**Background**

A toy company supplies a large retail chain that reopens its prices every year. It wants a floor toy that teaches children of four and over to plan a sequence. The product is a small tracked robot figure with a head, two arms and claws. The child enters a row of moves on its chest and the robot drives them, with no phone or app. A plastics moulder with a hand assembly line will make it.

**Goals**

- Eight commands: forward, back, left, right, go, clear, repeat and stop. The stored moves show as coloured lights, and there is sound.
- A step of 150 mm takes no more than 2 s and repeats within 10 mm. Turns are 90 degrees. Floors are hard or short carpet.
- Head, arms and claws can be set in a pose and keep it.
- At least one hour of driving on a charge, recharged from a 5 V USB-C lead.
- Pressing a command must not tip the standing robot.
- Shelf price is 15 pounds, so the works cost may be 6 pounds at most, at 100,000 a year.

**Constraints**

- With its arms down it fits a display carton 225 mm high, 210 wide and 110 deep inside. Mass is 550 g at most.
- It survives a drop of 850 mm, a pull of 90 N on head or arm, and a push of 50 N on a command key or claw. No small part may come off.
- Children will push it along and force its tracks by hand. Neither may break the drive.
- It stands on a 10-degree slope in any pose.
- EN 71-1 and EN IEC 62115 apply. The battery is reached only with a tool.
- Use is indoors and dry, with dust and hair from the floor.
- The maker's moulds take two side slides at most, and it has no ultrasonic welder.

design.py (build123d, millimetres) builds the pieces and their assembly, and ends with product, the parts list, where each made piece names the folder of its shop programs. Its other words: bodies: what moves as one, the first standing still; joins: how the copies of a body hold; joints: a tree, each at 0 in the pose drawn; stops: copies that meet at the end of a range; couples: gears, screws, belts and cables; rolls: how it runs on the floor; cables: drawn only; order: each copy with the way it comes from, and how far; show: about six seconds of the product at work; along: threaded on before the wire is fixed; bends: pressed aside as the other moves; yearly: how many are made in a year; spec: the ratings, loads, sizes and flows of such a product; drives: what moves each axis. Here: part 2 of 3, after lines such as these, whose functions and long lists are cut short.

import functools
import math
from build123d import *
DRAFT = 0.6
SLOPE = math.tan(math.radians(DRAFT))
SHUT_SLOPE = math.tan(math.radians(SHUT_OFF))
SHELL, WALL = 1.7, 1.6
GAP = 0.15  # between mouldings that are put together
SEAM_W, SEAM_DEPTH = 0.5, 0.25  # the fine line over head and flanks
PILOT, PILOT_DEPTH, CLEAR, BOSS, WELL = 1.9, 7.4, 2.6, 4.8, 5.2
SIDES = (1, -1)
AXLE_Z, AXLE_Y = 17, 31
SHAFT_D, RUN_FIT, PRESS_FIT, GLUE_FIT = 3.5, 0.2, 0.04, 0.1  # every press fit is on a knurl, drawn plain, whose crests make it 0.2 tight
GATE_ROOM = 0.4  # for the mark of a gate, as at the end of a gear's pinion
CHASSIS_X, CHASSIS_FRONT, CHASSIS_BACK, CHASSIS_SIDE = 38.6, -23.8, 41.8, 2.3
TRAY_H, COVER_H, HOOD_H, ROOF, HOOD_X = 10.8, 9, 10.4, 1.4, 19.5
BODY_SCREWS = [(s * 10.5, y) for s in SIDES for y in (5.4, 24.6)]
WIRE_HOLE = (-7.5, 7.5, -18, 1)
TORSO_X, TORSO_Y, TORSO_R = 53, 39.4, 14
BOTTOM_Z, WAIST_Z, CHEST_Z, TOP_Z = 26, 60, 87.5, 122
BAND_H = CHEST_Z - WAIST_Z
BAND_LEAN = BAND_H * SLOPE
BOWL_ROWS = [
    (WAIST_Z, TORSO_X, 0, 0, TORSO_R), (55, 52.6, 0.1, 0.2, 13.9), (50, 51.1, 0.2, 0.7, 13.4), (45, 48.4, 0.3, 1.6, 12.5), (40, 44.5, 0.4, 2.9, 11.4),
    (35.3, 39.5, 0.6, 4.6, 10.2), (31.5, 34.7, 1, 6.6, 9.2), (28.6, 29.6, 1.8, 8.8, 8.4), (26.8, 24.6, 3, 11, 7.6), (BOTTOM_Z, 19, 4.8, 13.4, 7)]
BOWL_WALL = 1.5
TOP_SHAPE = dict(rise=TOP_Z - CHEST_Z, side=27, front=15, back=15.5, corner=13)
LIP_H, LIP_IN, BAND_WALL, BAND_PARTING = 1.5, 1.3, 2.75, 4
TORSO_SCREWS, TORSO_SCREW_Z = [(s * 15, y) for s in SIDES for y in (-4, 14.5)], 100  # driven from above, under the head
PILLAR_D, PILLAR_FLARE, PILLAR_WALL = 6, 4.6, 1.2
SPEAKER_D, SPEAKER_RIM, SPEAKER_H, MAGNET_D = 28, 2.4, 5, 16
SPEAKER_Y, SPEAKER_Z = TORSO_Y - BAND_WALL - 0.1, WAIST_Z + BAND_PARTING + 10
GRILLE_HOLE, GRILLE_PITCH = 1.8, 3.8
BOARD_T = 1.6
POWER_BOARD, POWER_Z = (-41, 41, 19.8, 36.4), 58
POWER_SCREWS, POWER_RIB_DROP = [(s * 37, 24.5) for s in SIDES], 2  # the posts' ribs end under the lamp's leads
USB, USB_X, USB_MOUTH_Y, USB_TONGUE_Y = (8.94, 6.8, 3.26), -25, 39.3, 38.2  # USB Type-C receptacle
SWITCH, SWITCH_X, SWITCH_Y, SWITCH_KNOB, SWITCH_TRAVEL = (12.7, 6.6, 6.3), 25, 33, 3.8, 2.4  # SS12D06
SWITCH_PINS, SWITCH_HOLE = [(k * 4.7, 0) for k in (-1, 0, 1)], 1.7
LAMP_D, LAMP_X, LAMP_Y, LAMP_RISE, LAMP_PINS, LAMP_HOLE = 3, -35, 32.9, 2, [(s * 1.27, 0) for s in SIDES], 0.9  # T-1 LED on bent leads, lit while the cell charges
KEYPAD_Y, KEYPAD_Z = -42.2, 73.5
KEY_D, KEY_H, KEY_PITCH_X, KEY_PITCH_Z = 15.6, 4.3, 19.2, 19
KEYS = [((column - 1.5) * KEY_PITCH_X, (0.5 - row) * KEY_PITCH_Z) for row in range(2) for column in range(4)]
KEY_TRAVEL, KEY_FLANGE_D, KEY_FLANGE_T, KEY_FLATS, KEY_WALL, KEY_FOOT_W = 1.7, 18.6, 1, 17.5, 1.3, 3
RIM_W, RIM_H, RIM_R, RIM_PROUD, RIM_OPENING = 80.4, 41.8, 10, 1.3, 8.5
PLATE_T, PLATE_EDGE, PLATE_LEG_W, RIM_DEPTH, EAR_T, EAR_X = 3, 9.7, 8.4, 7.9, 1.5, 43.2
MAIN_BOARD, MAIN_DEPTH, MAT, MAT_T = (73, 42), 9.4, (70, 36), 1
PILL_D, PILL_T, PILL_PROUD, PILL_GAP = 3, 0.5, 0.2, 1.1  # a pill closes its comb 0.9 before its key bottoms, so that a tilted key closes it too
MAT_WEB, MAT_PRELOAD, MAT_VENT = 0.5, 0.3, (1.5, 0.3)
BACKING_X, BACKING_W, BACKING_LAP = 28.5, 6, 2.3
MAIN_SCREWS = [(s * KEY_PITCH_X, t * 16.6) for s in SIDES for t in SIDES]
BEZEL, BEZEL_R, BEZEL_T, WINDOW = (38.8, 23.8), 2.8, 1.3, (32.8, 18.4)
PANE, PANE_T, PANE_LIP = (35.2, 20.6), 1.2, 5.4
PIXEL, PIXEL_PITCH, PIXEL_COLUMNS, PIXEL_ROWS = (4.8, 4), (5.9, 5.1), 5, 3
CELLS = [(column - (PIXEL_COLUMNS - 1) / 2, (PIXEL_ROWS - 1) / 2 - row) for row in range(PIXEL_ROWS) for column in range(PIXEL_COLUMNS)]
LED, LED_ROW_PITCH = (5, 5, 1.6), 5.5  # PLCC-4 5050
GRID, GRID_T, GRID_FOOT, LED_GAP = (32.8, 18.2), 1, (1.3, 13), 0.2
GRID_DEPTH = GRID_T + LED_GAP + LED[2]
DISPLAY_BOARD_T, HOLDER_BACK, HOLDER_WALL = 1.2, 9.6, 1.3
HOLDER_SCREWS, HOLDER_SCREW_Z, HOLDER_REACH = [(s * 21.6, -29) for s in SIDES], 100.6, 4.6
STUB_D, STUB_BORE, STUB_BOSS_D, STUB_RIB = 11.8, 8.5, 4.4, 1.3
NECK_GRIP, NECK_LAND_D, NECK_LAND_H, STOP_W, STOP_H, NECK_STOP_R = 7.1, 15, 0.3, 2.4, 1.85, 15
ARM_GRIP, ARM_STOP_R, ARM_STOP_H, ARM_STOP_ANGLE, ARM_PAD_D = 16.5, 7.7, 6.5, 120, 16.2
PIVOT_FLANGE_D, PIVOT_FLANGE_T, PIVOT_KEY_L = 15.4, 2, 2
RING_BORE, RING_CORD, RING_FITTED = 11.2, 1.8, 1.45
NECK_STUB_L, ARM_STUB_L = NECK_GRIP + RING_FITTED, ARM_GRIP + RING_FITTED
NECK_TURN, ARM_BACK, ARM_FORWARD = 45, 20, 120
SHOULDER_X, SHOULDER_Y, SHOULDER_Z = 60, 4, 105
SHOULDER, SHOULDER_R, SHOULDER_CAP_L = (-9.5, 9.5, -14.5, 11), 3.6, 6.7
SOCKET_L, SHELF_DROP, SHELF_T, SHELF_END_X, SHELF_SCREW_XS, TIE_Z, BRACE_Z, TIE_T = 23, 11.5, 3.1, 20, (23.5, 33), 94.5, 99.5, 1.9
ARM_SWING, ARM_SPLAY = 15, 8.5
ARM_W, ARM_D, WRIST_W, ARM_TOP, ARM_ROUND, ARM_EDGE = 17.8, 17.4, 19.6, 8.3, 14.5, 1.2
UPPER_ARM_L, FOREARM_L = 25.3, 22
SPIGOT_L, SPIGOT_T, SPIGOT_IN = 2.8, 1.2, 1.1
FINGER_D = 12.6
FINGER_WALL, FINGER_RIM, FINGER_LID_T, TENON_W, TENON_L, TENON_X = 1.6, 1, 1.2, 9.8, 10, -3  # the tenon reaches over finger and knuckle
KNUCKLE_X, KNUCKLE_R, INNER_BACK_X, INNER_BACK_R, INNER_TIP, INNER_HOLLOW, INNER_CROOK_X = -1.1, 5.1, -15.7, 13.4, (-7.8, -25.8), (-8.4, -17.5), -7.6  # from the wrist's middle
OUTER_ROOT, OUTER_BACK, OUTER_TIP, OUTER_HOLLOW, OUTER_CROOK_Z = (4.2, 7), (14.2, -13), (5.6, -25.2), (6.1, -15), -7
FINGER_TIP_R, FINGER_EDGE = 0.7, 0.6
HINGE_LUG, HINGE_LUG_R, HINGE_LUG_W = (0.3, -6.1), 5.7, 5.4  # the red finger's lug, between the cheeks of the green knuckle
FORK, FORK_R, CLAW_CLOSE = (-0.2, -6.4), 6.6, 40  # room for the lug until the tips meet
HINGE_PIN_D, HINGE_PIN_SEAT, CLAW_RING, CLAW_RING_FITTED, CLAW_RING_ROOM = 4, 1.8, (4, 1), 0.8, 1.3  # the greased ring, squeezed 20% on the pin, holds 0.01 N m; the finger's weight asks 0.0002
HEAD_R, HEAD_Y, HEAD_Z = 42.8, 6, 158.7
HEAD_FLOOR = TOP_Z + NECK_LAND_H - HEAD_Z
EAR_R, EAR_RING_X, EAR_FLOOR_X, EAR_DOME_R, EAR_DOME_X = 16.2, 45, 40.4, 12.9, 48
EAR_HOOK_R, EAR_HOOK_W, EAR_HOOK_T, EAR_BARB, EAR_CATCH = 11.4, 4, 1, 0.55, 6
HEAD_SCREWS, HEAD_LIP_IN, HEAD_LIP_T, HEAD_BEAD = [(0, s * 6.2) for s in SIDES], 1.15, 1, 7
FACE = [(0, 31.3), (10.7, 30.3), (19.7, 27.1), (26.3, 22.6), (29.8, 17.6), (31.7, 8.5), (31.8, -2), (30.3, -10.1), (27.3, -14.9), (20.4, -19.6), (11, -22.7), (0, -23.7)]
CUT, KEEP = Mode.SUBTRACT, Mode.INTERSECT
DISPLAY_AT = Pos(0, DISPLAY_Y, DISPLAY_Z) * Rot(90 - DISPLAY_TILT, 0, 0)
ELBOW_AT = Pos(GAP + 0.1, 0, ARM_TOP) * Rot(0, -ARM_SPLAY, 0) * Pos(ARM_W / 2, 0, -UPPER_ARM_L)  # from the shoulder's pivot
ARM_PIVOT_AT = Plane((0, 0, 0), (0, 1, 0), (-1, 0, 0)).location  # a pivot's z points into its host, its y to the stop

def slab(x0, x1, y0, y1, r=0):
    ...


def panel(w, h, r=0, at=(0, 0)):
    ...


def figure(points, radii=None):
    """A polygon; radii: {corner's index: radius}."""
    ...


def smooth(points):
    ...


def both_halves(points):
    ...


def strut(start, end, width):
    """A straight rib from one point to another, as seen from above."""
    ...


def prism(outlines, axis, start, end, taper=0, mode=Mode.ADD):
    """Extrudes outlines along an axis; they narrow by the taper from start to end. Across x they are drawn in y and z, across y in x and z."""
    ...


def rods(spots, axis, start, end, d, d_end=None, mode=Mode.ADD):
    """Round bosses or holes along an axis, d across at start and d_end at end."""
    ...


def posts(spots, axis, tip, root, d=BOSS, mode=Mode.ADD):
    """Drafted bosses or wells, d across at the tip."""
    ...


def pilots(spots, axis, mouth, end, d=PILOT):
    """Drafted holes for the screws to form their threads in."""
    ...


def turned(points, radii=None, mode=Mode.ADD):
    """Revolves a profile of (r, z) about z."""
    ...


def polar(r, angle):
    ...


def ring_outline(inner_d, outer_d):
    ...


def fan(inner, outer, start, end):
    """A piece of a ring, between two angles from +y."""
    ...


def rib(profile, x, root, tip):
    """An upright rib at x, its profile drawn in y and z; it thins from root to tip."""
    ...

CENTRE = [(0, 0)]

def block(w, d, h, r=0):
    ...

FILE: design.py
# Friction pivot. Its z runs from the face of the piece that carries the stub into the host that it clamps.

def stub_d(back):
    """The stub's diameter so far back from its tip."""
    return STUB_D + 2 * SLOPE * back


def stub_pockets(play=0):
    """The two hollows between the stub's wall and its screw boss."""
    with BuildSketch() as sketch:
        Circle(STUB_BORE / 2 - play)
        Circle(STUB_BOSS_D / 2 + play, mode=CUT)
        Rectangle(STUB_RIB + 2 * play, STUB_BORE, mode=CUT)
    return sketch.sketch


def pivot_stub(length, stop, stop_h):
    """The journal that a pivot is screwed down on, with the stop at its root."""
    r = STUB_D / 2
    with BuildPart() as stub:
        turned([(0, -0.5), (stub_d(length) / 2, -0.5), (r, length - 0.4), (r - 0.4, length), (0, length)])
        prism(stop, "z", -0.5, stop_h, DRAFT)
    return stub.part


def stub_hollows(length, sunk=0):
    with BuildPart() as hollows:
        prism(stub_pockets(), "z", length, -sunk, DRAFT)
        rods(CENTRE, "z", length, 0, PILOT, PILOT - 2 * SLOPE * length)
    return hollows.part


NECK_BORE = stub_d(NECK_STUB_L) + RUN_FIT


def neck_sector():
    """What the neck's long key sweeps in the head's floor."""
    r = NECK_STOP_R + 0.4
    with BuildSketch() as sketch:
        add(fan(0, 2 * r, -NECK_TURN, NECK_TURN))
        for s in SIDES:
            add(slab(-STOP_W / 2, STOP_W / 2, 0, 2 * r).rotate(Axis.Z, s * NECK_TURN))
        Circle(r, mode=KEEP)
        Circle(NECK_BORE / 2)
    return sketch.sketch


def make_pivot():
    """z = 0 on the stub's end. Its flange presses the ring, and two keys in the stub's hollows centre it and keep it from undoing its screw."""
    with BuildPart() as pivot:
        rods(CENTRE, "z", 0, PIVOT_FLANGE_T, PIVOT_FLANGE_D)
        prism(stub_pockets(0.08), "z", 0, -PIVOT_KEY_L, 7)
        rods(CENTRE, "z", 0, PIVOT_FLANGE_T, CLEAR, mode=CUT)
    return pivot.part


def make_friction_ring():
    with BuildPart() as ring:
        Torus((RING_BORE + RING_CORD) / 2, RING_CORD / 2)
    return ring.part


# Torso. Bowl and band have z = 0 at the waist, the top at the chest seam.

def torso_plan(inset):
    return panel(2 * (TORSO_X - inset), 2 * (TORSO_Y - inset), TORSO_R - inset)


def dome_rows(wall, lean, rise, side, front, back, corner):
    """Height, half width, front, back and corner radius of sections that close in on quarter ellipses."""
    rows, last = [], math.radians(86)
    for angle in (last * k / 9 for k in range(10)):
        f, z = 1 - math.cos(angle), (abs(rise) - wall) * math.sin(angle) / math.sin(last)
        inset = wall * (1 - f) + lean + z * SLOPE
        rows.append((math.copysign(z, rise), TORSO_X - inset - side * f, -TORSO_Y + inset + front * f, TORSO_Y - inset - back * f, TORSO_R - inset + (corner - TORSO_R) * f))
    return rows


def dome(rows):
    with BuildPart() as body:
        loft([Pos(0, 0, z) * slab(-x, x, front, back, r) for z, x, front, back, r in rows])
    return body.part


def bowl_rows(wall):
    """The bowl's sections, a wall further in."""
    rows = []
    for k, (z, x, front, back, corner) in enumerate(BOWL_ROWS):
        above, below = BOWL_ROWS[max(k - 1, 0)], BOWL_ROWS[min(k + 1, len(BOWL_ROWS) - 1)]
        lean = math.atan2(above[1] - below[1], above[0] - below[0]) if k else 0
        lift, inset = wall if z == BOTTOM_Z else wall * math.sin(lean), wall * (1 - (lean / math.pi) ** 2 * 2)
        rows.append((z + lift - WAIST_Z, x - wall * math.cos(lean), front + inset - TORSO_Y, TORSO_Y - back - inset, corner - wall * math.cos(lean)))
    return rows


@functools.cache
def bowl_body(wall=0):
    return dome(bowl_rows(wall))


def hood_seats(grow):
    """Where the bowl's underside is let in for the two hoods over the gears."""
    top = AXLE_Z + HOOD_H + GAP + grow - WAIST_Z
    with BuildPart() as seats:
        prism([figure([(s * x, z) for x, z in ((HOOD_X - 6 - grow / 2, top - 4), (CHASSIS_X, top - 4), (CHASSIS_X, top), (HOOD_X + 2.4 - grow / 2, top))]) for s in SIDES], "y", CHASSIS_FRONT - grow, TORSO_Y)
    return seats.part


@functools.cache
def top_body(wall=0):
    return dome(dome_rows(wall, BAND_LEAN, **TOP_SHAPE))


def flank_lines(rows):
    """Cuts the fine line that runs down both flanks."""
    for s in SIDES:
        with BuildSketch() as line:
            with BuildLine():
                inner = Spline(*((s * x, z) for z, x, *_ in rows))
                z, x = rows[-1][0], rows[-1][1]
                Polyline(inner @ 1, (s * x, 1.1 * z), (s * (TORSO_X + 2), 1.1 * z), (s * (TORSO_X + 2), 0), inner @ 0)
            make_face()
        prism(line.sketch, "y", -SEAM_W / 2, SEAM_W / 2, mode=CUT)


def keypad_opening(z):
    return panel(RIM_W + 2 * GAP, RIM_H + 2 * GAP, RIM_R + GAP, (0, KEYPAD_Z - z))


USB_NOTCH = slab(USB_X - USB[0] / 2 - 0.25, USB_X + USB[0] / 2 + 0.25, POWER_Z + BOARD_T - WAIST_Z - 0.2, POWER_Z + BOARD_T + USB[2] - WAIST_Z + 0.25)
PILLAR_TOP = TORSO_SCREW_Z - WAIST_Z


def torso_pillars(inset=0):
    """The bowl's four long pillars, from under the floor up to the top's wells. With an inset: their hollows, which end under the screws."""
    root = BOTTOM_Z - WAIST_Z - 1
    drop = PILOT_DEPTH + inset if inset else 0
    with BuildPart() as pillars:
        rods(TORSO_SCREWS, "z", PILLAR_TOP - drop, root, PILLAR_D - 2 * inset + PILLAR_FLARE * drop / (PILLAR_TOP - root), PILLAR_D - 2 * inset + PILLAR_FLARE)
    return pillars.part


def board_backing(way, z):
    """Two ribs behind the main board's lower or upper edge, which take the push on the keys."""
    back, edge = KEYPAD_Y + MAIN_DEPTH + BOARD_T + 0.1, KEYPAD_Z + way * MAIN_BOARD[1] / 2 - z
    root, tip, clear = (TOP_Z if way > 0 else BOTTOM_Z) - z, edge - way * BACKING_LAP, edge + way * 0.6
    profile = [(-TORSO_Y, root), (-TORSO_Y, clear + way * 0.3), (back, clear), (back + 0.03, tip + way * 0.6), (back + 0.6, tip), (back + BACKING_W - 1.5, tip), (back + BACKING_W, root)]
    return [rib(profile, s * BACKING_X, root, tip) for s in SIDES]


def make_torso_bowl():
    floor, seat = BOTTOM_Z - WAIST_Z, POWER_Z - WAIST_Z
    rib_top = seat - POWER_RIB_DROP
    with BuildPart() as room:
        add(bowl_body(BOWL_WALL))
        add(hood_seats(BOWL_WALL - 0.2), mode=CUT)
        add(torso_pillars(), mode=CUT)
        posts(BODY_SCREWS, "z", floor + PILOT_DEPTH, floor, mode=CUT)
        posts(POWER_SCREWS, "z", seat, floor, BOSS - 0.2, CUT)
        add([rib([(y, floor), (TORSO_Y, floor), (TORSO_Y, rib_top), (y, rib_top)], x, floor, rib_top) for x, y in POWER_SCREWS], mode=CUT)  # tie the posts to the back, against a push on plug or switch
        add(board_backing(-1, WAIST_Z), mode=CUT)
    with BuildPart() as bowl:
        add(bowl_body())
        flank_lines(bowl_rows(SEAM_DEPTH)[:-2])
        add(hood_seats(0), mode=CUT)
        rods(BODY_SCREWS, "z", floor, floor + 2.6, 6, 6.1)
        rods(BODY_SCREWS, "z", floor, floor - ROOF, 4.45, 4.2)
        add(room.part, mode=CUT)
        with BuildPart(mode=CUT):
            prism(torso_plan(LIP_IN - 0.05), "z", 0, -LIP_H - 0.2)
            add(torso_pillars(), mode=CUT)
            posts(POWER_SCREWS, "z", seat, floor, BOSS - 0.2, CUT)
        add(torso_pillars() & block(2 * TORSO_X, 2 * TORSO_Y, TOP_Z))
        add(torso_pillars(PILLAR_WALL), mode=CUT)
        pilots(TORSO_SCREWS, "z", PILLAR_TOP, PILLAR_TOP - PILOT_DEPTH - PILLAR_WALL)
        pilots(BODY_SCREWS, "z", floor - ROOF, floor + PILOT_DEPTH)
        pilots(POWER_SCREWS, "z", seat, seat - 17)
        prism(keypad_opening(WAIST_Z), "y", -TORSO_Y - 1, -TORSO_Y + 8, mode=CUT)
        prism(USB_NOTCH, "y", TORSO_Y - 3, TORSO_Y + 1, mode=CUT)
        prism(slab(USB_X - 6.3, USB_X + 6.3, TORSO_Y - 3, USB_TONGUE_Y + 0.05), "z", 0, seat - 0.1, mode=CUT)
        prism(slab(*WIRE_HOLE, 2), "z", floor, floor + SHELL + 0.5, mode=CUT)
    return bowl.part


GRILLE = [(GRILLE_PITCH * (k + row / 2), SPEAKER_Z - WAIST_Z + GRILLE_PITCH * row * math.sqrt(0.75)) for row in range(-2, 3) for k in range(-2, 3) if abs(k + row) < 3]
SWITCH_SLOT_W, SWITCH_SLOT_TOP = SWITCH_KNOB + SWITCH_TRAVEL + 0.6, POWER_Z + BOARD_T + (SWITCH[2] + SWITCH_KNOB) / 2 + 0.3 - WAIST_Z
SWITCH_SLOT = figure([(SWITCH_X + s * (SWITCH_SLOT_W / 2 + lean), z) for s, lean, z in ((-1, 0.4, -LIP_H), (1, 0.4, -LIP_H), (1, 0, SWITCH_SLOT_TOP), (-1, 0, SWITCH_SLOT_TOP))])
LAMP_Z = POWER_Z + BOARD_T + LAMP_RISE
BAND_NOTCHES = [slab(USB_X - 6.3, USB_X + 6.3, -LIP_H, 0), USB_NOTCH, SWITCH_SLOT, slab(LAMP_X - LAMP_D / 2 - GAP, LAMP_X + LAMP_D / 2 + GAP, -3 * LIP_H, LAMP_Z + LAMP_D / 2 + GAP - WAIST_Z, LAMP_D / 2)]


def shoulder_sills(play=0):
    """Under the shoulders the band's lip stops, and the top's whole wall stands on the band."""
    return panel(2 * SHOULDER_X, SHOULDER[1] - SHOULDER[0] + 2 * play, at=(0, SHOULDER_Y))


def make_torso_band():
    """Open at the front, where the keypad's ears slide into its grooves."""
    groove_front, groove_back = KEYPAD_Y + RIM_DEPTH - EAR_T - 0.1, KEYPAD_Y + RIM_DEPTH + EAR_T + 0.1
    ribs = []
    for s in SIDES:
        ribs += [slab(s * (RIM_W / 2 + 0.6), s * (EAR_X + 2), -TORSO_Y, groove_front), slab(s * (RIM_W / 2 + 0.6), s * TORSO_X, groove_back, groove_back + 1.6),
                 figure([(s * x, y) for x, y in ((SPEAKER_D / 2 + GAP, TORSO_Y), (SPEAKER_D / 2 + GAP, SPEAKER_Y - SPEAKER_RIM - GAP), (SPEAKER_D / 2 - 3.5, SPEAKER_Y - SPEAKER_RIM - GAP),
                                                 (SPEAKER_D / 2 - 3.5, SPEAKER_Y - SPEAKER_RIM - 1.55), (SPEAKER_D / 2 + 1.55, SPEAKER_Y - SPEAKER_RIM - 1.55), (SPEAKER_D / 2 + 1.55, TORSO_Y))])]
    with BuildPart() as room:
        top = BAND_H + LIP_H
        prism(torso_plan(BAND_WALL - SLOPE * (top - BAND_PARTING)), "z", top, BAND_PARTING, DRAFT)
        prism(torso_plan(BAND_WALL - SLOPE * (LIP_H + BAND_PARTING)), "z", -LIP_H, BAND_PARTING, DRAFT)
        prism(ribs, "z", BAND_PARTING, BAND_H - 5, DRAFT, CUT)
        prism([slab(s * 9.8, s * (SPEAKER_D / 2 + 1.55), SPEAKER_Y - SPEAKER_RIM - 1.55, TORSO_Y) for s in SIDES], "z", BAND_PARTING, BAND_PARTING - WALL, mode=CUT)
        prism([slab(s * (RIM_W / 2 + 0.6), s * TORSO_X, -TORSO_Y, groove_back + 1.6) for s in SIDES], "z", BAND_PARTING, BAND_PARTING - WALL, mode=CUT)
    with BuildPart() as band:
        prism(torso_plan(0), "z", 0, BAND_H, DRAFT)
        chamfer(band.edges().group_by(Axis.Z)[0] + band.edges().group_by(Axis.Z)[-1], 0.3)
        prism(torso_plan(LIP_IN + 0.05), "z", 0, -LIP_H, 2)
        prism(torso_plan(LIP_IN + 0.05 + BAND_LEAN), "z", BAND_H, BAND_H + LIP_H, 2)
        prism(shoulder_sills(GAP), "z", BAND_H, BAND_H + LIP_H, -2, CUT)
        add(room.part, mode=CUT)
        mouth = [(RIM_W / 2 + 0.1 + SLOPE * abs(z - BAND_PARTING), z) for z in (-2 * LIP_H, BAND_PARTING, BAND_H + 2 * LIP_H)]
        prism(figure(mouth + [(-x, z) for x, z in mouth[::-1]]), "y", -TORSO_Y - 1, 0, mode=CUT)
        prism(BAND_NOTCHES, "y", TORSO_Y - 3, TORSO_Y + 1, mode=CUT)
        rods(GRILLE, "y", TORSO_Y - 3, TORSO_Y + 1, GRILLE_HOLE, mode=CUT)
    return band.part


def display_solid(w, h, r, front, back, drop=0):
    """A block square to the display, in the top's coordinates; its sides are drafted upward."""
    with BuildPart() as part:
        corners = [(w / 2 + SLOPE * (h / 2 + drop), -h / 2 - drop), (w / 2 - SLOPE * h / 2, h / 2), (SLOPE * h / 2 - w / 2, h / 2), (-w / 2 - SLOPE * (h / 2 + drop), -h / 2 - drop)]
        prism(figure(corners, dict.fromkeys(range(4), r)), "z", back, front)
        if front == 0:
            fillet(part.edges().group_by(Axis.Z)[-1], 0.9)
    return Pos(0, 0, -CHEST_Z) * DISPLAY_AT * part.part


def shoulder_outline(inset):
    x0, x1, y0, y1 = SHOULDER
    return slab(x0 + inset, x1 - inset, y0 + inset, y1 - inset, SHOULDER_R - inset)


SHOULDER_WINDOW = Pos(SHOULDER_Y, SHOULDER_Z - CHEST_Z) * shoulder_outline(-0.25)
SHELF_SCREWS = [(s * x, SHOULDER_Y) for s in SIDES for x in SHELF_SCREW_XS]
shelf_z = lambda x: SHOULDER_Z - SHELF_DROP - SLOPE * (SHOULDER_X - SOCKET_L - abs(x))
TOP_PILLARS = [*(([at], shelf_z(at[0]), 21) for at in SHELF_SCREWS), (HOLDER_SCREWS, HOLDER_SCREW_Z, 14.5)]
WELL_SEAT = TORSO_SCREW_Z + WALL - CHEST_Z


def make_torso_top():
    roof = TOP_Z - CHEST_Z
    _, y, z = (Pos(0, 0.1, -CHEST_Z) * DISPLAY_AT * Pos(0, GRID[1] / 2 + 0.4, -BEZEL_T - PANE_T - HOLDER_BACK)).position
    with BuildPart() as room:
        add(top_body(SHELL))
        add(display_solid(PANE[0] + 0.6, PANE[1] + 0.4, 1, -BEZEL_T, -16, drop=5))
        for spots, tip, _ in TOP_PILLARS:
            posts(spots, "z", tip - CHEST_Z, roof, mode=CUT)
        posts(TORSO_SCREWS, "z", WELL_SEAT - WALL - 1.1, roof, WELL + 3.5, CUT)
        prism(slab(-TIE_T / 2, TIE_T / 2, SPEAKER_Y - 4, TORSO_Y), "z", 24.5, SPEAKER_Z + SPEAKER_D / 2 + 0.2 - CHEST_Z, DRAFT, CUT)  # holds the speaker down
        prism(panel(2 * max(SHELF_SCREW_XS), TIE_T, at=(0, SHOULDER_Y)), "z", roof, TIE_Z - CHEST_Z, DRAFT, CUT)  # ties the shoulders' pillars against a pull on the arms
        prism([strut((x, y), (math.copysign(min(SHELF_SCREW_XS), x), SHOULDER_Y), TIE_T) for x, y in TORSO_SCREWS], "z", roof, BRACE_Z - CHEST_Z, DRAFT, CUT)  # braces the inner pillars to the wells, against a pull on a raised arm
        add(rib([(y - 0.08, roof), (y, z - 0.6), (y + 1, z - 2.5), (y + 3, z - 2.5), (y + 8, roof)], 0, roof, z - 2.5), mode=CUT)  # backs the display's upper edge
        add(board_backing(1, CHEST_Z), mode=CUT)
        prism(shoulder_sills() - torso_plan(BAND_WALL - 0.1), "z", 0, SHOULDER_Z + SHOULDER[2] + SHOULDER_R - CHEST_Z, mode=CUT)  # the sills are as thick as the band
    with BuildPart() as top:
        add(top_body())
        flank_lines(dome_rows(SEAM_DEPTH, BAND_LEAN, **TOP_SHAPE))
        add(display_solid(*BEZEL, BEZEL_R, 0, -14))
        add(room.part, mode=CUT)
        with BuildPart(mode=CUT):
            prism(torso_plan(LIP_IN - 0.05 + BAND_LEAN), "z", 0, LIP_H + 0.2)
            prism([slab(-1, 1, SPEAKER_Y - 5, SPEAKER_Y), shoulder_sills()], "z", 0, LIP_H + 0.2, mode=CUT)
        add(display_solid(*WINDOW, 1, 1, -2), mode=CUT)
        prism(keypad_opening(CHEST_Z), "y", -TORSO_Y - 6, -TORSO_Y + 6, mode=CUT)
        for s in SIDES:
            prism(SHOULDER_WINDOW, "x", s * (SHOULDER_X - SOCKET_L - 0.5), s * SHOULDER_X, mode=CUT)
        add(Pos(0, HEAD_Y, roof) * pivot_stub(NECK_STUB_L, slab(-STOP_W / 2, STOP_W / 2, 0, NECK_STOP_R), STOP_H))
        prism(Pos(0, HEAD_Y) * ring_outline(STUB_D - 1, NECK_LAND_D), "z", roof - 0.5, roof + NECK_LAND_H)  # the head bears on this land only
        add(Pos(0, HEAD_Y, roof) * stub_hollows(NECK_STUB_L), mode=CUT)
        posts(TORSO_SCREWS, "z", WELL_SEAT, roof + 1, WELL, CUT)
        rods(TORSO_SCREWS, "z", WELL_SEAT - WALL, WELL_SEAT, CLEAR, mode=CUT)
        rods(TORSO_SCREWS, "z", WELL_SEAT - WALL, WELL_SEAT - WALL - 1.1, PILLAR_D + GAP, PILLAR_D + 0.75, CUT)
        for spots, tip, depth in TOP_PILLARS:
            pilots(spots, "z", tip - CHEST_Z, tip - CHEST_Z + depth)
    return top.part


def make_speaker():
    """z = 0 at its grille."""
    with BuildPart() as speaker:
        turned([(0, 0.6), (SPEAKER_D / 2 - 1.5, 0.6), (SPEAKER_D / 2 - 1.5, 0), (SPEAKER_D / 2, 0), (SPEAKER_D / 2, SPEAKER_RIM), (MAGNET_D / 2, SPEAKER_RIM), (MAGNET_D / 2, SPEAKER_H), (0, SPEAKER_H)])
    return speaker.part


def make_power_board():
    with BuildPart() as board:
        with BuildSketch():
            add(slab(*POWER_BOARD, 2))
            add(slab(USB_X - 5.5, USB_X + 5.5, POWER_BOARD[3] - 2, USB_TONGUE_Y))
            fillet([corner for corner in vertices() if abs(corner.X - USB_X) < 6], 0.6)
            with Locations(*POWER_SCREWS):
                Circle(CLEAR / 2, mode=CUT)
            with Locations((SWITCH_X, SWITCH_Y)), Locations(*SWITCH_PINS):
                Circle(SWITCH_HOLE / 2, mode=CUT)
            with Locations((LAMP_X, LAMP_Y)), Locations(*LAMP_PINS):
                Circle(LAMP_HOLE / 2, mode=CUT)
        extrude(amount=BOARD_T)
    return board.part

def make_usb_socket():
    """z = 0 on the board, y = 0 at its mouth."""
    with BuildPart() as socket:
        prism(slab(-USB[0] / 2, USB[0] / 2, 0, USB[2], 1.3), "y", 0, -USB[1])
        prism(panel(8.34, 2.56, 1.1, (0, USB[2] / 2)), "y", 0, -6.2, mode=CUT)
        prism(panel(6.69, 0.7, at=(0, USB[2] / 2)), "y", -1.6, -6.2)
    return socket.part


def make_charge_lamp():
    """z = 0 on the board, y = 0 at its pins."""
    r, back = LAMP_D / 2, 1.3
    with BuildPart() as body:
        turned([(0, 0), (r + 0.3, 0), (r + 0.3, 1), (r, 1), (r, 5.3), (0, 5.3)], {4: r - 0.1})
    with BuildPart() as lamp:
        add(Pos(0, back, LAMP_RISE) * Rot(-90, 0, 0) * body.part)
        prism([panel(0.5, 0.5, at=at) for at in LAMP_PINS], "z", -BOARD_T - 1, LAMP_RISE)
        prism([slab(x - 0.25, x + 0.25, -0.25, back + 0.5) for x, _ in LAMP_PINS], "z", LAMP_RISE - 0.25, LAMP_RISE + 0.25)
    return lamp.part


def make_switch_body():
    with BuildPart() as body:
        prism(panel(*SWITCH[:2]), "z", 0, SWITCH[2])
        prism([panel(1.3, 0.6, at=at) for at in SWITCH_PINS], "z", 0, -BOARD_T - 1)
        prism(panel(SWITCH_KNOB + SWITCH_TRAVEL + 0.1, SWITCH_KNOB + 0.1, at=(0, SWITCH[2] / 2)), "y", 1, SWITCH[1], mode=CUT)
        prism(panel(SWITCH_KNOB + SWITCH_TRAVEL + 3, SWITCH_KNOB + 0.1, at=(0, SWITCH[2] / 2)), "y", -2, 2, mode=CUT)
    return body.part


def make_switch_slider():
    with BuildPart() as slider:
        prism(panel(SWITCH_KNOB, SWITCH_KNOB), "y", 0, TORSO_Y + 2 - SWITCH_Y)
        prism(panel(SWITCH_KNOB + 3, SWITCH_KNOB), "y", -1.95, 1.95)
    return slider.part


# Keypad. z points out of the chest, from the plate's face.

def round_the_keys(offset):
    return panel(3 * KEY_PITCH_X + 2 * offset, KEY_PITCH_Z + 2 * offset, offset)


def make_keypad_rim():
    with BuildPart() as rim:
        prism(panel(RIM_W, RIM_H, RIM_R), "z", -RIM_DEPTH, RIM_PROUD, DRAFT)
        fillet(rim.edges().group_by(Axis.Z)[-1], 1.2)
        prism(round_the_keys(RIM_OPENING + 0.35), "z", RIM_PROUD, 0, 15, CUT)
        prism(round_the_keys(PLATE_EDGE + 0.2), "z", -RIM_DEPTH, 0, DRAFT, CUT)
        prism(panel(6, KEY_PITCH_Z + 2 * (PLATE_EDGE + 0.2 + GATE_ROOM), 0.4), "z", -RIM_DEPTH, -0.8, DRAFT, CUT)  # room for the mark of the plate's gate
        prism([slab(s * (RIM_W / 2 - 1), s * EAR_X, -8, 8) for s in SIDES], "z", -RIM_DEPTH, EAR_T - RIM_DEPTH)
    return rim.part


def plate_leg_outline():
    """Seen from the side: y and z."""
    depth = RIM_DEPTH + EAR_T
    return figure([(-PLATE_LEG_W / 2, 0), (PLATE_LEG_W / 2, 0), (PLATE_LEG_W / 2 - SHUT_SLOPE * depth, -depth), (SHUT_SLOPE * depth - PLATE_LEG_W / 2, -depth)])


def make_key_plate():
    edge, ear = 1.5 * KEY_PITCH_X + PLATE_EDGE, -RIM_DEPTH - EAR_T
    with BuildPart() as plate:
        prism(round_the_keys(PLATE_EDGE), "z", 0, -PLATE_T)
        rods(KEYS, "z", 0, -PLATE_T, KEY_D + 0.4, mode=CUT)
        guides = [panel(KEY_PITCH_X - KEY_FLATS - 0.25, 6, at=(k * KEY_PITCH_X, s * KEY_PITCH_Z / 2)) for k in (-1, 0, 1) for s in SIDES]
        prism(guides, "z", -PLATE_T, MAT_T - MAIN_DEPTH, DRAFT)  # keep the keys upright and the mat down
        posts(MAIN_SCREWS, "z", -MAIN_DEPTH, -PLATE_T, BOSS - 0.3)
        pilots(MAIN_SCREWS, "z", -MAIN_DEPTH, -1.6)
        for s in SIDES:
            leg = [(edge - 1.9, -1), (edge, -1), (edge, -PLATE_T), (edge + 0.06, -RIM_DEPTH), (EAR_X, -RIM_DEPTH), (EAR_X, ear), (edge - 1.7, ear)]
            with BuildPart():
                prism(figure([(s * x, z) for x, z in leg]), "y", -PLATE_LEG_W, PLATE_LEG_W)
                prism(plate_leg_outline(), "x", 0, s * 2 * EAR_X, mode=KEEP)
    return plate.part


def make_key():
    r, flange, foot = KEY_D / 2, -PLATE_T - KEY_FLANGE_T, KEY_TRAVEL - MAIN_DEPTH
    with BuildPart() as key:
        turned([(0, KEY_H), (r - 0.1, KEY_H), (r, -PLATE_T), (KEY_FLANGE_D / 2, -PLATE_T), (KEY_FLANGE_D / 2, flange), (r, flange), (r - 0.05, foot), (r - KEY_WALL + 0.1, foot),
                (r - KEY_WALL - 0.1, KEY_H - 1.4), (2.3, KEY_H - 1.4), (2.2, flange), (1.1, flange), (1, KEY_H - 1.4), (0, KEY_H - 1.4)], {1: 1.2})
        prism(panel(KEY_FLATS, 2 * KEY_D), "z", foot, KEY_H, mode=KEEP)
        prism([slab(s * KEY_FOOT_W / 2, s * KEY_D, -KEY_D, KEY_D) for s in SIDES], "z", foot, foot + MAT_T + 0.3, mode=CUT)  # two feet stop it on the board, and its skirt stays clear of the mat
    return key.part


def make_key_mat():
    """z = 0 on the board. Each dome stands a little taller than the room under its key, and breathes through a groove."""
    top, tip, back = MAIN_DEPTH - PLATE_T - KEY_FLANGE_T + MAT_PRELOAD, PILL_GAP + PILL_PROUD, PILL_GAP + PILL_T
    web = MAT_WEB * math.sqrt(2)  # across, at 45 degrees
    with BuildPart() as one:
        turned([(0, back), (PILL_D / 2, back), (PILL_D / 2, tip), (1.85, tip), (1.9, 3), (2.2, 3), (4.4, MAT_T - 0.2), (4.5, 0), (5.4, 0), (5.4, MAT_T), (4.2 + web, MAT_T), (2.6, 2.6 + web), (2.5, top), (0, top)])
    with BuildPart() as mat:
        prism(panel(*MAT, 5), "z", 0, MAT_T)
        rods(KEYS, "z", 0, MAT_T, 10.4, mode=CUT)
        with Locations(*KEYS):
            add(one.part)
        rods(MAIN_SCREWS, "z", 0, MAT_T, BOSS, mode=CUT)
        prism([panel(KEY_FOOT_W + 1.4, 2.8, 0.6, (x, y + s * (KEY_D - KEY_WALL) / 2)) for x, y in KEYS for s in SIDES], "z", 0, MAT_T, mode=CUT)
        prism([panel(MAT_VENT[0], MAT[1], at=(x, 0)) for x, y in KEYS if y > 0], "z", 0, MAT_VENT[1], mode=CUT)
    return mat.part


def make_key_pill():
    with BuildPart() as pill:
        rods(CENTRE, "z", 0, PILL_T, PILL_D)
    return pill.part


def make_main_board():
    with BuildPart() as board:
        prism(panel(*MAIN_BOARD, 5), "z", 0, BOARD_T)
        rods(MAIN_SCREWS, "z", 0, BOARD_T, CLEAR, mode=CUT)
    return board.part


# Display

GRID_AT = DISPLAY_AT * Pos(0, 0, -BEZEL_T - PANE_T)
HOLDER_FRONT = GRID_DEPTH + DISPLAY_BOARD_T


def grid_outline(grow=0):
    """One corner is rounder than the others, so that grid, board and holder go into the window one way only."""
    w, h = GRID[0] / 2 + grow, GRID[1] / 2 + grow
    return figure([(w, h), (-w, h), (-w, -h), (w, -h)], {0: 1 + grow, 1: 2.4 + grow, 2: 1 + grow, 3: 1 + grow})


def make_display_window():
    """One smooth pane, lightly smoked, matt on its back to spread each LED's light. Its skirt takes grid and board, and the holder is cemented in behind them."""
    with BuildPart() as window:
        prism(panel(*PANE, 1), "z", -PANE_LIP, PANE_T, DRAFT)
        prism(grid_outline(GLUE_FIT / 2 + SLOPE * PANE_LIP), "z", -PANE_LIP, 0, DRAFT, CUT)
        fillet(window.faces().filter_by(Plane.XY).sort_by(Axis.Z)[1].edges(), 0.6)
        prism(grid_outline(0.35), "z", -PANE_LIP, 0.4 - PANE_LIP, 40, CUT)
    return window.part


def make_light_grid():
    """z = 0 behind the pane. It frames each of the fifteen LEDs as an oblong, and its two feet keep the board off."""
    with BuildPart() as grid:
        prism(grid_outline(), "z", -GRID_T, 0)
        chamfer(grid.edges().group_by(Axis.Z)[-1], 0.4)
        prism([panel(*GRID_FOOT, 0.3, (s * (GRID[0] - GRID_FOOT[0] - 0.2) / 2, 0)) for s in SIDES], "z", -GRID_T, -GRID_DEPTH, DRAFT)
        prism([panel(*PIXEL, at=(u * PIXEL_PITCH[0], v * PIXEL_PITCH[1])) for u, v in CELLS], "z", -GRID_T, 0, mode=CUT)
    return grid.part


def make_led():
    """z = 0 on the board."""
    return block(*LED)


def make_display_board():
    """Its top, with the LEDs, faces the grid."""
    with BuildPart() as board:
        prism(grid_outline(-0.1), "z", 0, DISPLAY_BOARD_T)
    return board.part


def holder_ear(side):
    """A level ear as seen from above. It is widest at the holder's back, and the screw lies in its flared notch."""
    (x, y), flare = HOLDER_SCREWS[0], 6 * SHUT_SLOPE
    front, widest, back = y - HOLDER_REACH, y - 1.5, y + CLEAR
    outer = [(x + 3.5 - SHUT_SLOPE * abs(v - widest), v) for v in (front, widest, back)]
    inner = [(GRID[0] / 2 + SHUT_SLOPE * (v - widest), v) for v in (back, front)]
    notch = [(x - CLEAR / 2, y - CLEAR / 2), (x + CLEAR / 2, y - CLEAR / 2), (x + CLEAR / 2 + flare, y + 4), (x - CLEAR / 2 - flare, y + 4)]
    with BuildSketch() as sketch:
        add(figure([(side * u, v) for u, v in outer + inner]))
        add(figure([(side * u, v) for u, v in notch], {0: 1.2, 1: 1.2}), mode=CUT)
    return sketch.sketch


def make_display_holder():
    """In the grid's coordinates. A frame that bears on the board's margin, with two ears that are screwed to the torso."""
    with BuildPart() as ears:
        prism([holder_ear(s) for s in SIDES], "z", HOLDER_SCREW_Z - WALL, HOLDER_SCREW_Z)
    with BuildPart() as holder:
        prism(grid_outline(SLOPE * (HOLDER_BACK - HOLDER_FRONT)), "z", -HOLDER_BACK, -HOLDER_FRONT, DRAFT)
        add(GRID_AT.inverse() * ears.part)
        prism(panel(GRID[0] - 2 * HOLDER_WALL, GRID[1] - 2 * HOLDER_WALL, 1.4), "z", -HOLDER_BACK, -HOLDER_FRONT, DRAFT, CUT)
    return holder.part


# Arms. Socket and cap have z outward along the pivot, from the cap's face.

def socket_hollow(top):
    return slab(SHOULDER[0] + WALL - GAP, SHOULDER[1] - WALL + GAP, -SHELF_DROP, top, SHOULDER_R - WALL)


def channel_outline():
    """The socket's floor and side walls go on inward."""
    with BuildSketch() as sketch:
        add(shoulder_outline(-SHOULDER[2] - SHELF_DROP - SHELF_T))
        add([socket_hollow(2 * SHOULDER[3]), slab(-SHOULDER_X, SHOULDER_X, SHOULDER[3] - SHOULDER_R, 2 * SHOULDER[3])], mode=CUT)
    return sketch.sketch


def make_shoulder_socket():
    """Its sleeve carries the arm's stub, and its channel is screwed up to two pillars of the torso."""
    seam, shelf, end = -SHOULDER_CAP_L, -SHELF_DROP, SHELF_END_X - SHOULDER_X
    sleeve = figure([polar((PIVOT_FLANGE_D / 2 + 0.6) / math.cos(math.pi / 8), 22.5 + 45 * k) for k in range(8)])
    with BuildPart() as room:
        prism(socket_hollow(SHOULDER[3] - WALL + GAP), "z", -SOCKET_L, seam - WALL, DRAFT)
        prism([sleeve, slab(-WALL / 2, WALL / 2, *SHOULDER[2:])], "z", seam, -ARM_GRIP, DRAFT, CUT)
    with BuildPart() as channel:
        prism(channel_outline(), "z", -SOCKET_L, end, DRAFT)
        prism(figure([(SHOULDER[3], 2 - SOCKET_L), (shelf + 4, end), (SHOULDER[3], end)]), "x", -SHOULDER_X, SHOULDER_X, mode=CUT)
    with BuildPart() as spigot:
        prism(shoulder_outline(WALL + 0.05), "z", seam, seam + 1.6, 3)
        prism([ring_outline(1, 2 * ARM_STOP_R + 0.7), slab(*SHOULDER[:2], -3.7, 3.7)], "z", seam, 0, mode=CUT)
    with BuildPart() as socket:
        prism(shoulder_outline(-SLOPE * (SOCKET_L + seam)), "z", -SOCKET_L, seam, DRAFT)
        chamfer(socket.edges().group_by(Axis.Z)[-1], 0.3)
        add(room.part, mode=CUT)
        add([channel.part, spigot.part])
        rods([(0, x - SHOULDER_X) for x in SHELF_SCREW_XS], "y", shelf - SHELF_T - 0.5, shelf + 0.5, CLEAR, mode=CUT)
        posts(CENTRE, "z", -ARM_GRIP, seam, stub_d(RING_FITTED) + RUN_FIT, CUT)
        rods(CENTRE, "z", seam - 0.4, seam, STUB_D + 0.3, STUB_D + 1.3, CUT)
    return socket.part


def shoulder_cap(side):
    """The arm's stop sweeps the sector beside the pivot, and meets the block that fills the rest."""
    start, end = sorted((180 - side * (ARM_FORWARD + ARM_STOP_ANGLE / 2), 180 + side * (ARM_BACK + ARM_STOP_ANGLE / 2)))
    bore, depth = stub_d(ARM_STUB_L) + RUN_FIT, 1.7 - SHOULDER_CAP_L
    block = fan(bore / 2, 15, end, start + 360)
    with BuildSketch() as nose:  # reaches on between the two halves of the socket's spigot
        Circle(ARM_STOP_R + 0.2)
        add(slab(*SHOULDER[:2], -3.5, 3.5))
        add(block, mode=KEEP)
    with BuildPart() as room:
        prism(shoulder_outline(WALL), "z", -SHOULDER_CAP_L, -WALL, DRAFT)
        prism(block, "z", -WALL, depth, DRAFT, CUT)
        prism(nose.sketch, "z", depth + 0.5, -ARM_STOP_H - 0.1, DRAFT, CUT)
        posts([(side * 6, 7.6)], "z", -WALL, -SHOULDER_CAP_L, 3)
    with BuildPart() as cap:
        prism(shoulder_outline(0), "z", -SHOULDER_CAP_L, 0, DRAFT)
        fillet(cap.edges().group_by(Axis.Z)[-1], 0.8)
        chamfer(cap.edges().group_by(Axis.Z)[0], 0.3)
        add(room.part, mode=CUT)
        prism(fan(0, ARM_STOP_R + GAP, start, end), "z", -WALL, 0, mode=CUT)
        rods(CENTRE, "z", -WALL, 0, bore, mode=CUT)
    return cap.part


def make_left_shoulder_cap():
    return shoulder_cap(1)


def make_right_shoulder_cap():
    return shoulder_cap(-1)


def upper_arm_body(wall):
    """The wall is taken off all sides but the one toward the shoulder."""
    w, d, lean = ARM_W / 2, ARM_D / 2 - wall, SLOPE * UPPER_ARM_L
    top = UPPER_ARM_L - wall - 0.2
    profile = [(-w, 0), (w - wall, 0), (w - wall - lean, top - (ARM_W - wall) * math.tan(math.radians(ARM_SPLAY))), (lean - w, top)]
    with BuildPart() as body:
        prism(figure(profile, {2: ARM_ROUND - wall, 3: 0.8}), "y", -ARM_D, ARM_D)
        prism(figure([(-d, 0), (d, 0), (d - lean, UPPER_ARM_L), (lean - d, UPPER_ARM_L)]), "x", -ARM_W, ARM_W, mode=KEEP)
        cheeks = body.faces().sort_by(Axis.Y)
        fillet([edge for face in (cheeks[0], cheeks[-1]) for edge in face.edges() if edge.center().Z > 0.1], 0.6 if wall else ARM_EDGE - 0.5)
    return body.part


STUB_ON_ARM, ARM_HOLLOWS_SUNK = ELBOW_AT.inverse() * ARM_PIVOT_AT, 2.5


def spigot_outline(height, play):
    """The hollow of the upper arm as seen from the front: its inner side stands square to the stub."""
    inner, outer = SPIGOT_IN - ARM_W / 2 + play, ARM_W / 2 - WALL - 0.2 - play
    return figure([(inner, 0), (outer, 0), (outer - SLOPE * height, height), (inner + height * math.tan(math.radians(ARM_SPLAY + 1)), height)])


def make_upper_arm():
    """z along the arm from the elbow, x outward."""
    with BuildPart() as mount:
        posts(CENTRE, "z", 0, -3.1, ARM_PAD_D)
        add(pivot_stub(ARM_STUB_L, fan(0, ARM_STOP_R, -ARM_STOP_ANGLE / 2, ARM_STOP_ANGLE / 2), ARM_STOP_H))
    with BuildPart() as room:
        add(upper_arm_body(WALL + 0.2))
        prism(panel(ARM_W, ARM_D - 2 * SPIGOT_IN), "z", 0, SPIGOT_L + 0.1)
        prism(spigot_outline(UPPER_ARM_L, 0), "y", -ARM_D, ARM_D, mode=KEEP)
    with BuildPart() as arm:
        add(upper_arm_body(0))
        add(STUB_ON_ARM * mount.part)
        add([room.part, STUB_ON_ARM * stub_hollows(ARM_STUB_L, ARM_HOLLOWS_SUNK)], mode=CUT)
    return arm.part


def make_forearm():
    """z along the arm from the wrist, x outward."""
    outside, socket = ARM_D / 2 - SPIGOT_IN - 0.05, (TENON_W + 0.25, FINGER_D + 0.25)
    with BuildPart() as room:
        prism(panel(ARM_W - 2.9, 2 * (outside - SPIGOT_T), 1.2), "z", FOREARM_L, WALL, DRAFT)
        prism(slab(-ARM_W, TENON_X + socket[0] / 2 + WALL, -ARM_D, ARM_D), "z", 0, TENON_L + WALL, DRAFT, CUT)
        fillet([edge for face in room.faces().filter_by(Plane.XY).sort_by(Axis.Z)[:2] for edge in face.edges()], 0.8)
    with BuildPart() as arm:
        loft([panel(WRIST_W, ARM_D + 0.5, ARM_EDGE), Pos(0, 0, FOREARM_L) * panel(ARM_W, ARM_D, ARM_EDGE)])
        chamfer(arm.edges().group_by(Axis.Z)[0] + arm.edges().group_by(Axis.Z)[-1], 0.25)
        for s in SIDES:
            prism(Pos(0, FOREARM_L) * spigot_outline(SPIGOT_L, 0.05), "y", s * outside, s * (outside - SPIGOT_T))
        add(room.part, mode=CUT)
        prism(panel(*socket, 0.4, (TENON_X, 0)), "z", 0, TENON_L, DRAFT, CUT)
        rods([(TENON_X, 0)], "z", TENON_L, TENON_L + WALL, CLEAR, mode=CUT)
    return arm.part


# Fingers, in the forearm's coordinates. Each is a cup with a lid in its back; side is the way that its back faces.

KNUCKLE, CHEEK_Y = (KNUCKLE_X, -KNUCKLE_R), HINGE_LUG_W / 2 + GAP
HINGE_PIN_TIP = CHEEK_Y + HINGE_PIN_SEAT
HINGE_PIN_ROOT_D = HINGE_PIN_D + 2 * SLOPE * (HINGE_PIN_TIP + CHEEK_Y)
CLAW_RING_Y = (HINGE_LUG_W - CLAW_RING_ROOM) / 2


def disc(at, r):
    with BuildSketch() as sketch:
        with Locations(at):
            Circle(r)
    return sketch.sketch


def inner_claw():
    crook, crown, flank = (INNER_CROOK_X, -2 * KNUCKLE_R), (INNER_BACK_X + INNER_BACK_R, 0), (INNER_BACK_X, -INNER_BACK_R)
    with BuildSketch() as sketch:
        with BuildLine():
            Line((KNUCKLE_X, 0), crown)
            TangentArc(crown, flank, tangent=(-1, 0))
            TangentArc(flank, INNER_TIP, tangent=(0, -1))
            ThreePointArc(INNER_TIP, INNER_HOLLOW, crook)
            Line(crook, (KNUCKLE_X, crook[1]))
            TangentArc((KNUCKLE_X, crook[1]), (KNUCKLE_X, 0), tangent=(1, 0))
        make_face()
        fillet(sketch.vertices().sort_by_distance((*crook, 0))[0], 3)
    return sketch.sketch


def outer_claw():
    crook, heel = (OUTER_ROOT[0], OUTER_CROOK_Z), (OUTER_ROOT[1], 0)
    with BuildSketch() as sketch:
        with BuildLine():
            ThreePointArc(heel, OUTER_BACK, OUTER_TIP)
            ThreePointArc(OUTER_TIP, OUTER_HOLLOW, crook)
            Polyline(crook, (crook[0], 0), heel)
        make_face()
        fillet(sketch.vertices().sort_by_distance((*crook, 0))[0], 6)
    return sketch.sketch


def claw_outline(claw, inset=0):
    """With its tip rounded; with an inset, so far inside and rounded all round."""
    with BuildSketch() as sketch:
        add(claw)
        if inset:
            offset(amount=-inset - FINGER_TIP_R)
            offset(amount=FINGER_TIP_R)
        else:
            fillet(sketch.vertices().sort_by(Axis.Y)[0], FINGER_TIP_R)
    return sketch.sketch


def tenon_pocket(grow=0):
    return slab(TENON_X - TENON_W / 2 + WALL - grow, TENON_X + TENON_W / 2 - WALL + grow, 1.8 - grow, TENON_L - WALL + grow, 1)


def lug_pocket(grow=0):
    return Pos(*KNUCKLE) * fan(3.4 - grow, KNUCKLE_R - 0.3 + grow, -180 - 20 * grow, -75 + 20 * grow)


def inner_finger(side):
    """It has the knuckle's front cheek, and its tenon is screwed into the wrist."""
    back, front = side * FINGER_D / 2, -side * FINGER_D / 2
    with BuildPart() as finger:
        prism(claw_outline(inner_claw()), "y", back, front, DRAFT)
        fillet(finger.faces().sort_by(Axis.Y)[0 if side > 0 else -1].edges(), FINGER_EDGE)
        prism(panel(TENON_W, TENON_L + 2, at=(TENON_X, TENON_L / 2 - 1)), "y", back, front + side * 0.9, DRAFT)
        prism(disc(FORK, FORK_R), "y", back, -side * CHEEK_Y, DRAFT, CUT)
        prism(claw_outline(inner_claw(), FINGER_RIM), "y", back, back - side * FINGER_LID_T, mode=CUT)
        prism(claw_outline(inner_claw() - disc(FORK, FORK_R), FINGER_WALL), "y", back - side * FINGER_LID_T, front + side * WALL, DRAFT, CUT)
        rods([KNUCKLE], "y", -side * CHEEK_Y, -side * (HINGE_PIN_TIP + GAP), HINGE_PIN_D + GAP, HINGE_PIN_D + GLUE_FIT, CUT)
        for face, way in ((back, side), (front, -side)):
            prism(tenon_pocket(), "y", face, way * WALL / 2, DRAFT, CUT)
        rods([(TENON_X, 0)], "z", TENON_L, WALL, BOSS)
        pilots([(TENON_X, 0)], "z", TENON_L, TENON_L - PILOT_DEPTH + 0.4)
    return finger.part


def inner_finger_lid(side):
    """It has the knuckle's rear cheek, and the pin that the outer finger turns on."""
    back, tip, r = side * FINGER_D / 2, -side * HINGE_PIN_TIP, HINGE_PIN_D / 2
    with BuildPart() as lid:
        prism(inner_claw() & disc(FORK, FORK_R - GLUE_FIT / 2), "y", back, side * CHEEK_Y, DRAFT)  # the cheek is cemented into the fork over its whole depth
        prism(claw_outline(inner_claw(), FINGER_RIM + GLUE_FIT / 2), "y", back, back - side * FINGER_LID_T)
        posts([KNUCKLE], "y", tip + side * 0.4, side * CHEEK_Y, HINGE_PIN_D)
        rods([KNUCKLE], "y", tip, tip + side * 0.4, 2 * (r - 0.3), HINGE_PIN_D)
        pilots([KNUCKLE], "y", tip, back - side * 2.4, 1.6)
    return lid.part


def outer_finger(side):
    """Its lug turns between the knuckle's cheeks; wide open, its heel rests on the wrist."""
    back, front, lug = side * FINGER_D / 2, -side * FINGER_D / 2, side * HINGE_LUG_W / 2
    with BuildPart() as finger:
        for end in (back, front):
            prism(claw_outline(outer_claw()), "y", 0, end, DRAFT)
        fillet(finger.faces().sort_by(Axis.Y)[0 if side > 0 else -1].edges(), FINGER_EDGE)
        for end in (lug, -lug):
            prism(disc(HINGE_LUG, HINGE_LUG_R), "y", 0, end, DRAFT)
        prism(claw_outline(outer_claw(), FINGER_RIM), "y", back, back - side * FINGER_LID_T, mode=CUT)
        prism(claw_outline(outer_claw(), FINGER_WALL), "y", back - side * FINGER_LID_T, front + side * WALL, DRAFT, CUT)
        prism(lug_pocket(), "y", -lug, lug - side * 2, DRAFT, CUT)  # cores the lug, under the cheek
        rods([KNUCKLE], "y", lug, -lug, HINGE_PIN_ROOT_D + RUN_FIT + 2 * SLOPE * HINGE_LUG_W, HINGE_PIN_ROOT_D + RUN_FIT, CUT)
        rods([KNUCKLE], "y", lug, lug - side * CLAW_RING_ROOM, HINGE_PIN_ROOT_D + 2 * CLAW_RING_FITTED, mode=CUT)
    return finger.part


def make_left_inner_finger():
    return inner_finger(1)


def make_right_inner_finger():
    return inner_finger(-1)


def make_left_inner_finger_lid():
    return inner_finger_lid(1)


def make_right_inner_finger_lid():
    return inner_finger_lid(-1)


def make_left_outer_finger():
    return outer_finger(1)


def make_right_outer_finger():
    return outer_finger(-1)


def make_outer_finger_lid():
    """Flat, so that it serves both hands."""
    with BuildPart() as lid:
        prism(claw_outline(outer_claw(), FINGER_RIM + GLUE_FIT), "y", -FINGER_LID_T / 2, FINGER_LID_T / 2)
    return lid.part


def make_claw_ring():
    with BuildPart() as ring:
        Torus(sum(CLAW_RING) / 2, CLAW_RING[1] / 2)
    return ring.part


# Head. All its mouldings but the ear domes have their origin at its centre.

def ball(r, axis="y", at=(0, 0, 0)):
    """A sphere whose poles and seam lie clear of the face."""
    with BuildPart() as part:
        with Locations(at):
            Sphere(r, rotation={"x": (0, 90, 0), "y": (0, 0, 90)}[axis])
    return part.part


def face_cone(grow):
    """The face's outline, drawn out from the head's centre, so that its edge stands square to the ball."""
    flat = [(x / (depth := math.sqrt(HEAD_R ** 2 - x * x - z * z)), z / depth) for x, z in both_halves(FACE)]
    with BuildPart() as cone:
        loft([Plane.XZ.offset(depth) * smooth([(x * depth * grow, z * depth * grow) for x, z in flat]) for depth in (12, HEAD_R + 4)], ruled=True)
    return cone.part


def half_ball(r, side, floor, cap=None):
    """Half of the head, cut flat at the neck, and at the ear if it has a cap."""
    with BuildPart() as part:
        with BuildSketch():
            Circle(r)
            add(slab(0, side * (cap or r + 1), 0, r + 1), mode=KEEP)
        revolve(axis=Axis.X)
        prism(figure([(-side, floor - SLOPE), (side * r, floor + SLOPE * r), (side * r, -r - 1), (-side, -r - 1)]), "y", -r, r, mode=CUT)
    return part.part


def head_lip(grow):
    """The left shell's lip on the bead that carries it, or the rebate for it in the right shell."""
    outer, inner = HEAD_R - HEAD_LIP_IN - 0.05 + grow, HEAD_R - HEAD_LIP_IN - HEAD_LIP_T - 10 * grow
    with BuildPart() as lip:
        rods(CENTRE, "x", 0, -LIP_H - 2 * grow, 2 * outer, 2 * (outer - 0.05))
        rods(CENTRE, "x", 0, HEAD_BEAD, 2 * outer)
        posts(CENTRE, "x", HEAD_BEAD, -2 * LIP_H, 2 * (inner - SLOPE * HEAD_BEAD), CUT)
        prism(slab(-HEAD_R, HEAD_R, -HEAD_R, HEAD_FLOOR + 3.5 - 2 * grow), "x", -HEAD_BEAD, HEAD_BEAD, mode=CUT)
    return lip.part


EAR_WINDOWS = [slab(s * (EAR_HOOK_R - EAR_HOOK_T - EAR_BARB - 0.3), s * (EAR_HOOK_R + 0.1), -EAR_HOOK_W / 2 - 0.3, EAR_HOOK_W / 2 + 0.3) for s in SIDES]


def head_shell(side):
    shelf, well_end = TOP_Z + NECK_GRIP - HEAD_Z, 0 if side < 0 else PILOT_DEPTH + 1.4
    with BuildPart() as room:
        add(half_ball(HEAD_R - SHELL, side, HEAD_FLOOR + SHELL, EAR_FLOOR_X - SHELL))
        prism(slab(-9.4, 9.4, shelf - 2.2, shelf + 0.25), "x", side * 29, 0, DRAFT, CUT)  # carries the friction ring
        posts(HEAD_SCREWS, "x", side * well_end, side * EAR_FLOOR_X, WELL + 2.6, CUT)
        if side > 0:
            posts(HEAD_SCREWS, "x", 0, well_end, mode=CUT)
        ledges = [slab(s * (EAR_HOOK_R + 0.1), s * (EAR_HOOK_R + 1.8), -EAR_HOOK_W / 2 - 0.3, EAR_HOOK_W / 2 + 0.3) for s in SIDES]
        prism(ledges, "x", side * (EAR_FLOOR_X - SHELL), side * (EAR_FLOOR_X - EAR_CATCH), DRAFT, CUT)  # for the ear's hooks
    with BuildPart() as webs:
        prism([slab(s * 8, s * 10, HEAD_FLOOR + SHELL / 2, shelf + 5) for s in SIDES], "x", side * 33, 0, DRAFT)
        add(ball(HEAD_R - SHELL / 2, "x"), mode=KEEP)
    with BuildPart() as ring:
        turned([(EAR_DOME_R + 0.1, EAR_FLOOR_X), (EAR_DOME_R + 0.2, EAR_RING_X), (EAR_R - 0.1, EAR_RING_X), (EAR_R + 0.1, EAR_FLOOR_X - 2.4), (0, EAR_FLOOR_X - 2.4), (0, EAR_FLOOR_X)], {1: 0.6, 2: 1.8})
    with BuildPart() as shell:
        add(half_ball(HEAD_R, side, HEAD_FLOOR))
        revolve(figure([(HEAD_R - SEAM_DEPTH, 0), (HEAD_R + SEAM_DEPTH, SEAM_W), (HEAD_R + SEAM_DEPTH, -SEAM_W)]).rotate(Axis.Y, 180 * (side > 0)), Axis.Y, mode=CUT)
        rods(CENTRE, "x", side * (EAR_FLOOR_X - 1), side * EAR_RING_X, 2 * EAR_DOME_R + 2, mode=CUT)
        add(Rot(0, side * 90, 0) * ring.part)
        add(room.part, mode=CUT)
        add(head_lip(0 if side > 0 else 0.1), mode=Mode.ADD if side > 0 else CUT)
        add(face_cone(1.005), mode=CUT)
        posts(HEAD_SCREWS, "x", side * (well_end + WALL), side * EAR_RING_X, WELL, CUT)
        pilots(HEAD_SCREWS, "x", 0, side * (PILOT_DEPTH + 1.4 if side > 0 else WALL), PILOT if side > 0 else CLEAR)
        prism(EAR_WINDOWS, "x", side * (EAR_FLOOR_X - SHELL - 0.5), side * EAR_RING_X, mode=CUT)
        add(webs.part)  # two beams that stand the shelf on the floor and tie it to the ball
        prism(neck_sector(), "z", HEAD_FLOOR - 1, HEAD_FLOOR + SHELL + 0.25, mode=CUT)
        rods(CENTRE, "z", HEAD_FLOOR, shelf + 1, NECK_BORE, mode=CUT)
        rods(CENTRE, "z", shelf - 0.4, shelf + 0.1, NECK_BORE, NECK_BORE + 0.6, CUT)  # with the next, leads the shelf under the friction ring
        prism(figure([(0, shelf - 0.45), (side * 1.4, shelf + 0.1), (0, shelf + 0.1)]), "y", -8.1, 8.1, mode=CUT)
    return shell.part


def make_left_head_shell():
    return head_shell(1)


def make_right_head_shell():
    return head_shell(-1)


def make_ear_dome():
    """z outward from the floor of the ear ring. Two hooks snap through that floor and over its ledges; they bend by 1% on the way."""
    edge, apex, catch = EAR_RING_X - EAR_FLOOR_X - 0.5, EAR_DOME_X - EAR_FLOOR_X, -EAR_CATCH - GAP
    with BuildPart() as ear:
        with BuildSketch(Plane.XZ):
            with BuildLine():
                TangentArc((0, apex), (EAR_DOME_R - 0.05, edge), tangent=(1, 0))
                TangentArc((0, apex - WALL), (EAR_DOME_R - 1.35, edge - 1.1), tangent=(1, 0))
                Polyline((EAR_DOME_R - 0.05, edge), (EAR_DOME_R, 0), (EAR_DOME_R - 1.25, 0), (EAR_DOME_R - 1.35, edge - 1.1))
                Line((0, apex), (0, apex - WALL))
            make_face()
        revolve(axis=Axis.Z)
        prism(panel(3 * EAR_DOME_R, EAR_HOOK_W + 3), "z", 0, edge - 1.1, mode=CUT)
        root = EAR_HOOK_R - EAR_HOOK_T
        hook = [(root - 0.15, edge), (EAR_HOOK_R + 0.4, edge), (EAR_HOOK_R + 0.4, edge - 1.1), (EAR_HOOK_R, edge - 1.5), (EAR_HOOK_R, catch), (EAR_HOOK_R + 0.1 + EAR_BARB, catch), (EAR_HOOK_R + 0.1 + EAR_BARB, catch - 0.5), (EAR_HOOK_R - 0.2, catch - 2.2), (root, catch - 2.2)]
        prism([figure([(s * x, z) for x, z in hook]) for s in SIDES], "y", -EAR_HOOK_W / 2, EAR_HOOK_W / 2)
    return ear.part


def spot(d, out, grow=0):
    """A round spot on the head, out degrees toward +x from the face's axis, as seen from the front."""
    with BuildSketch() as sketch:
        with Locations((math.sqrt(HEAD_R ** 2 - d * d / 4) * math.sin(math.radians(out)), 0)):
            Ellipse(d / 2 * math.cos(math.radians(out)) + grow, d / 2 + grow)
    return sketch.sketch
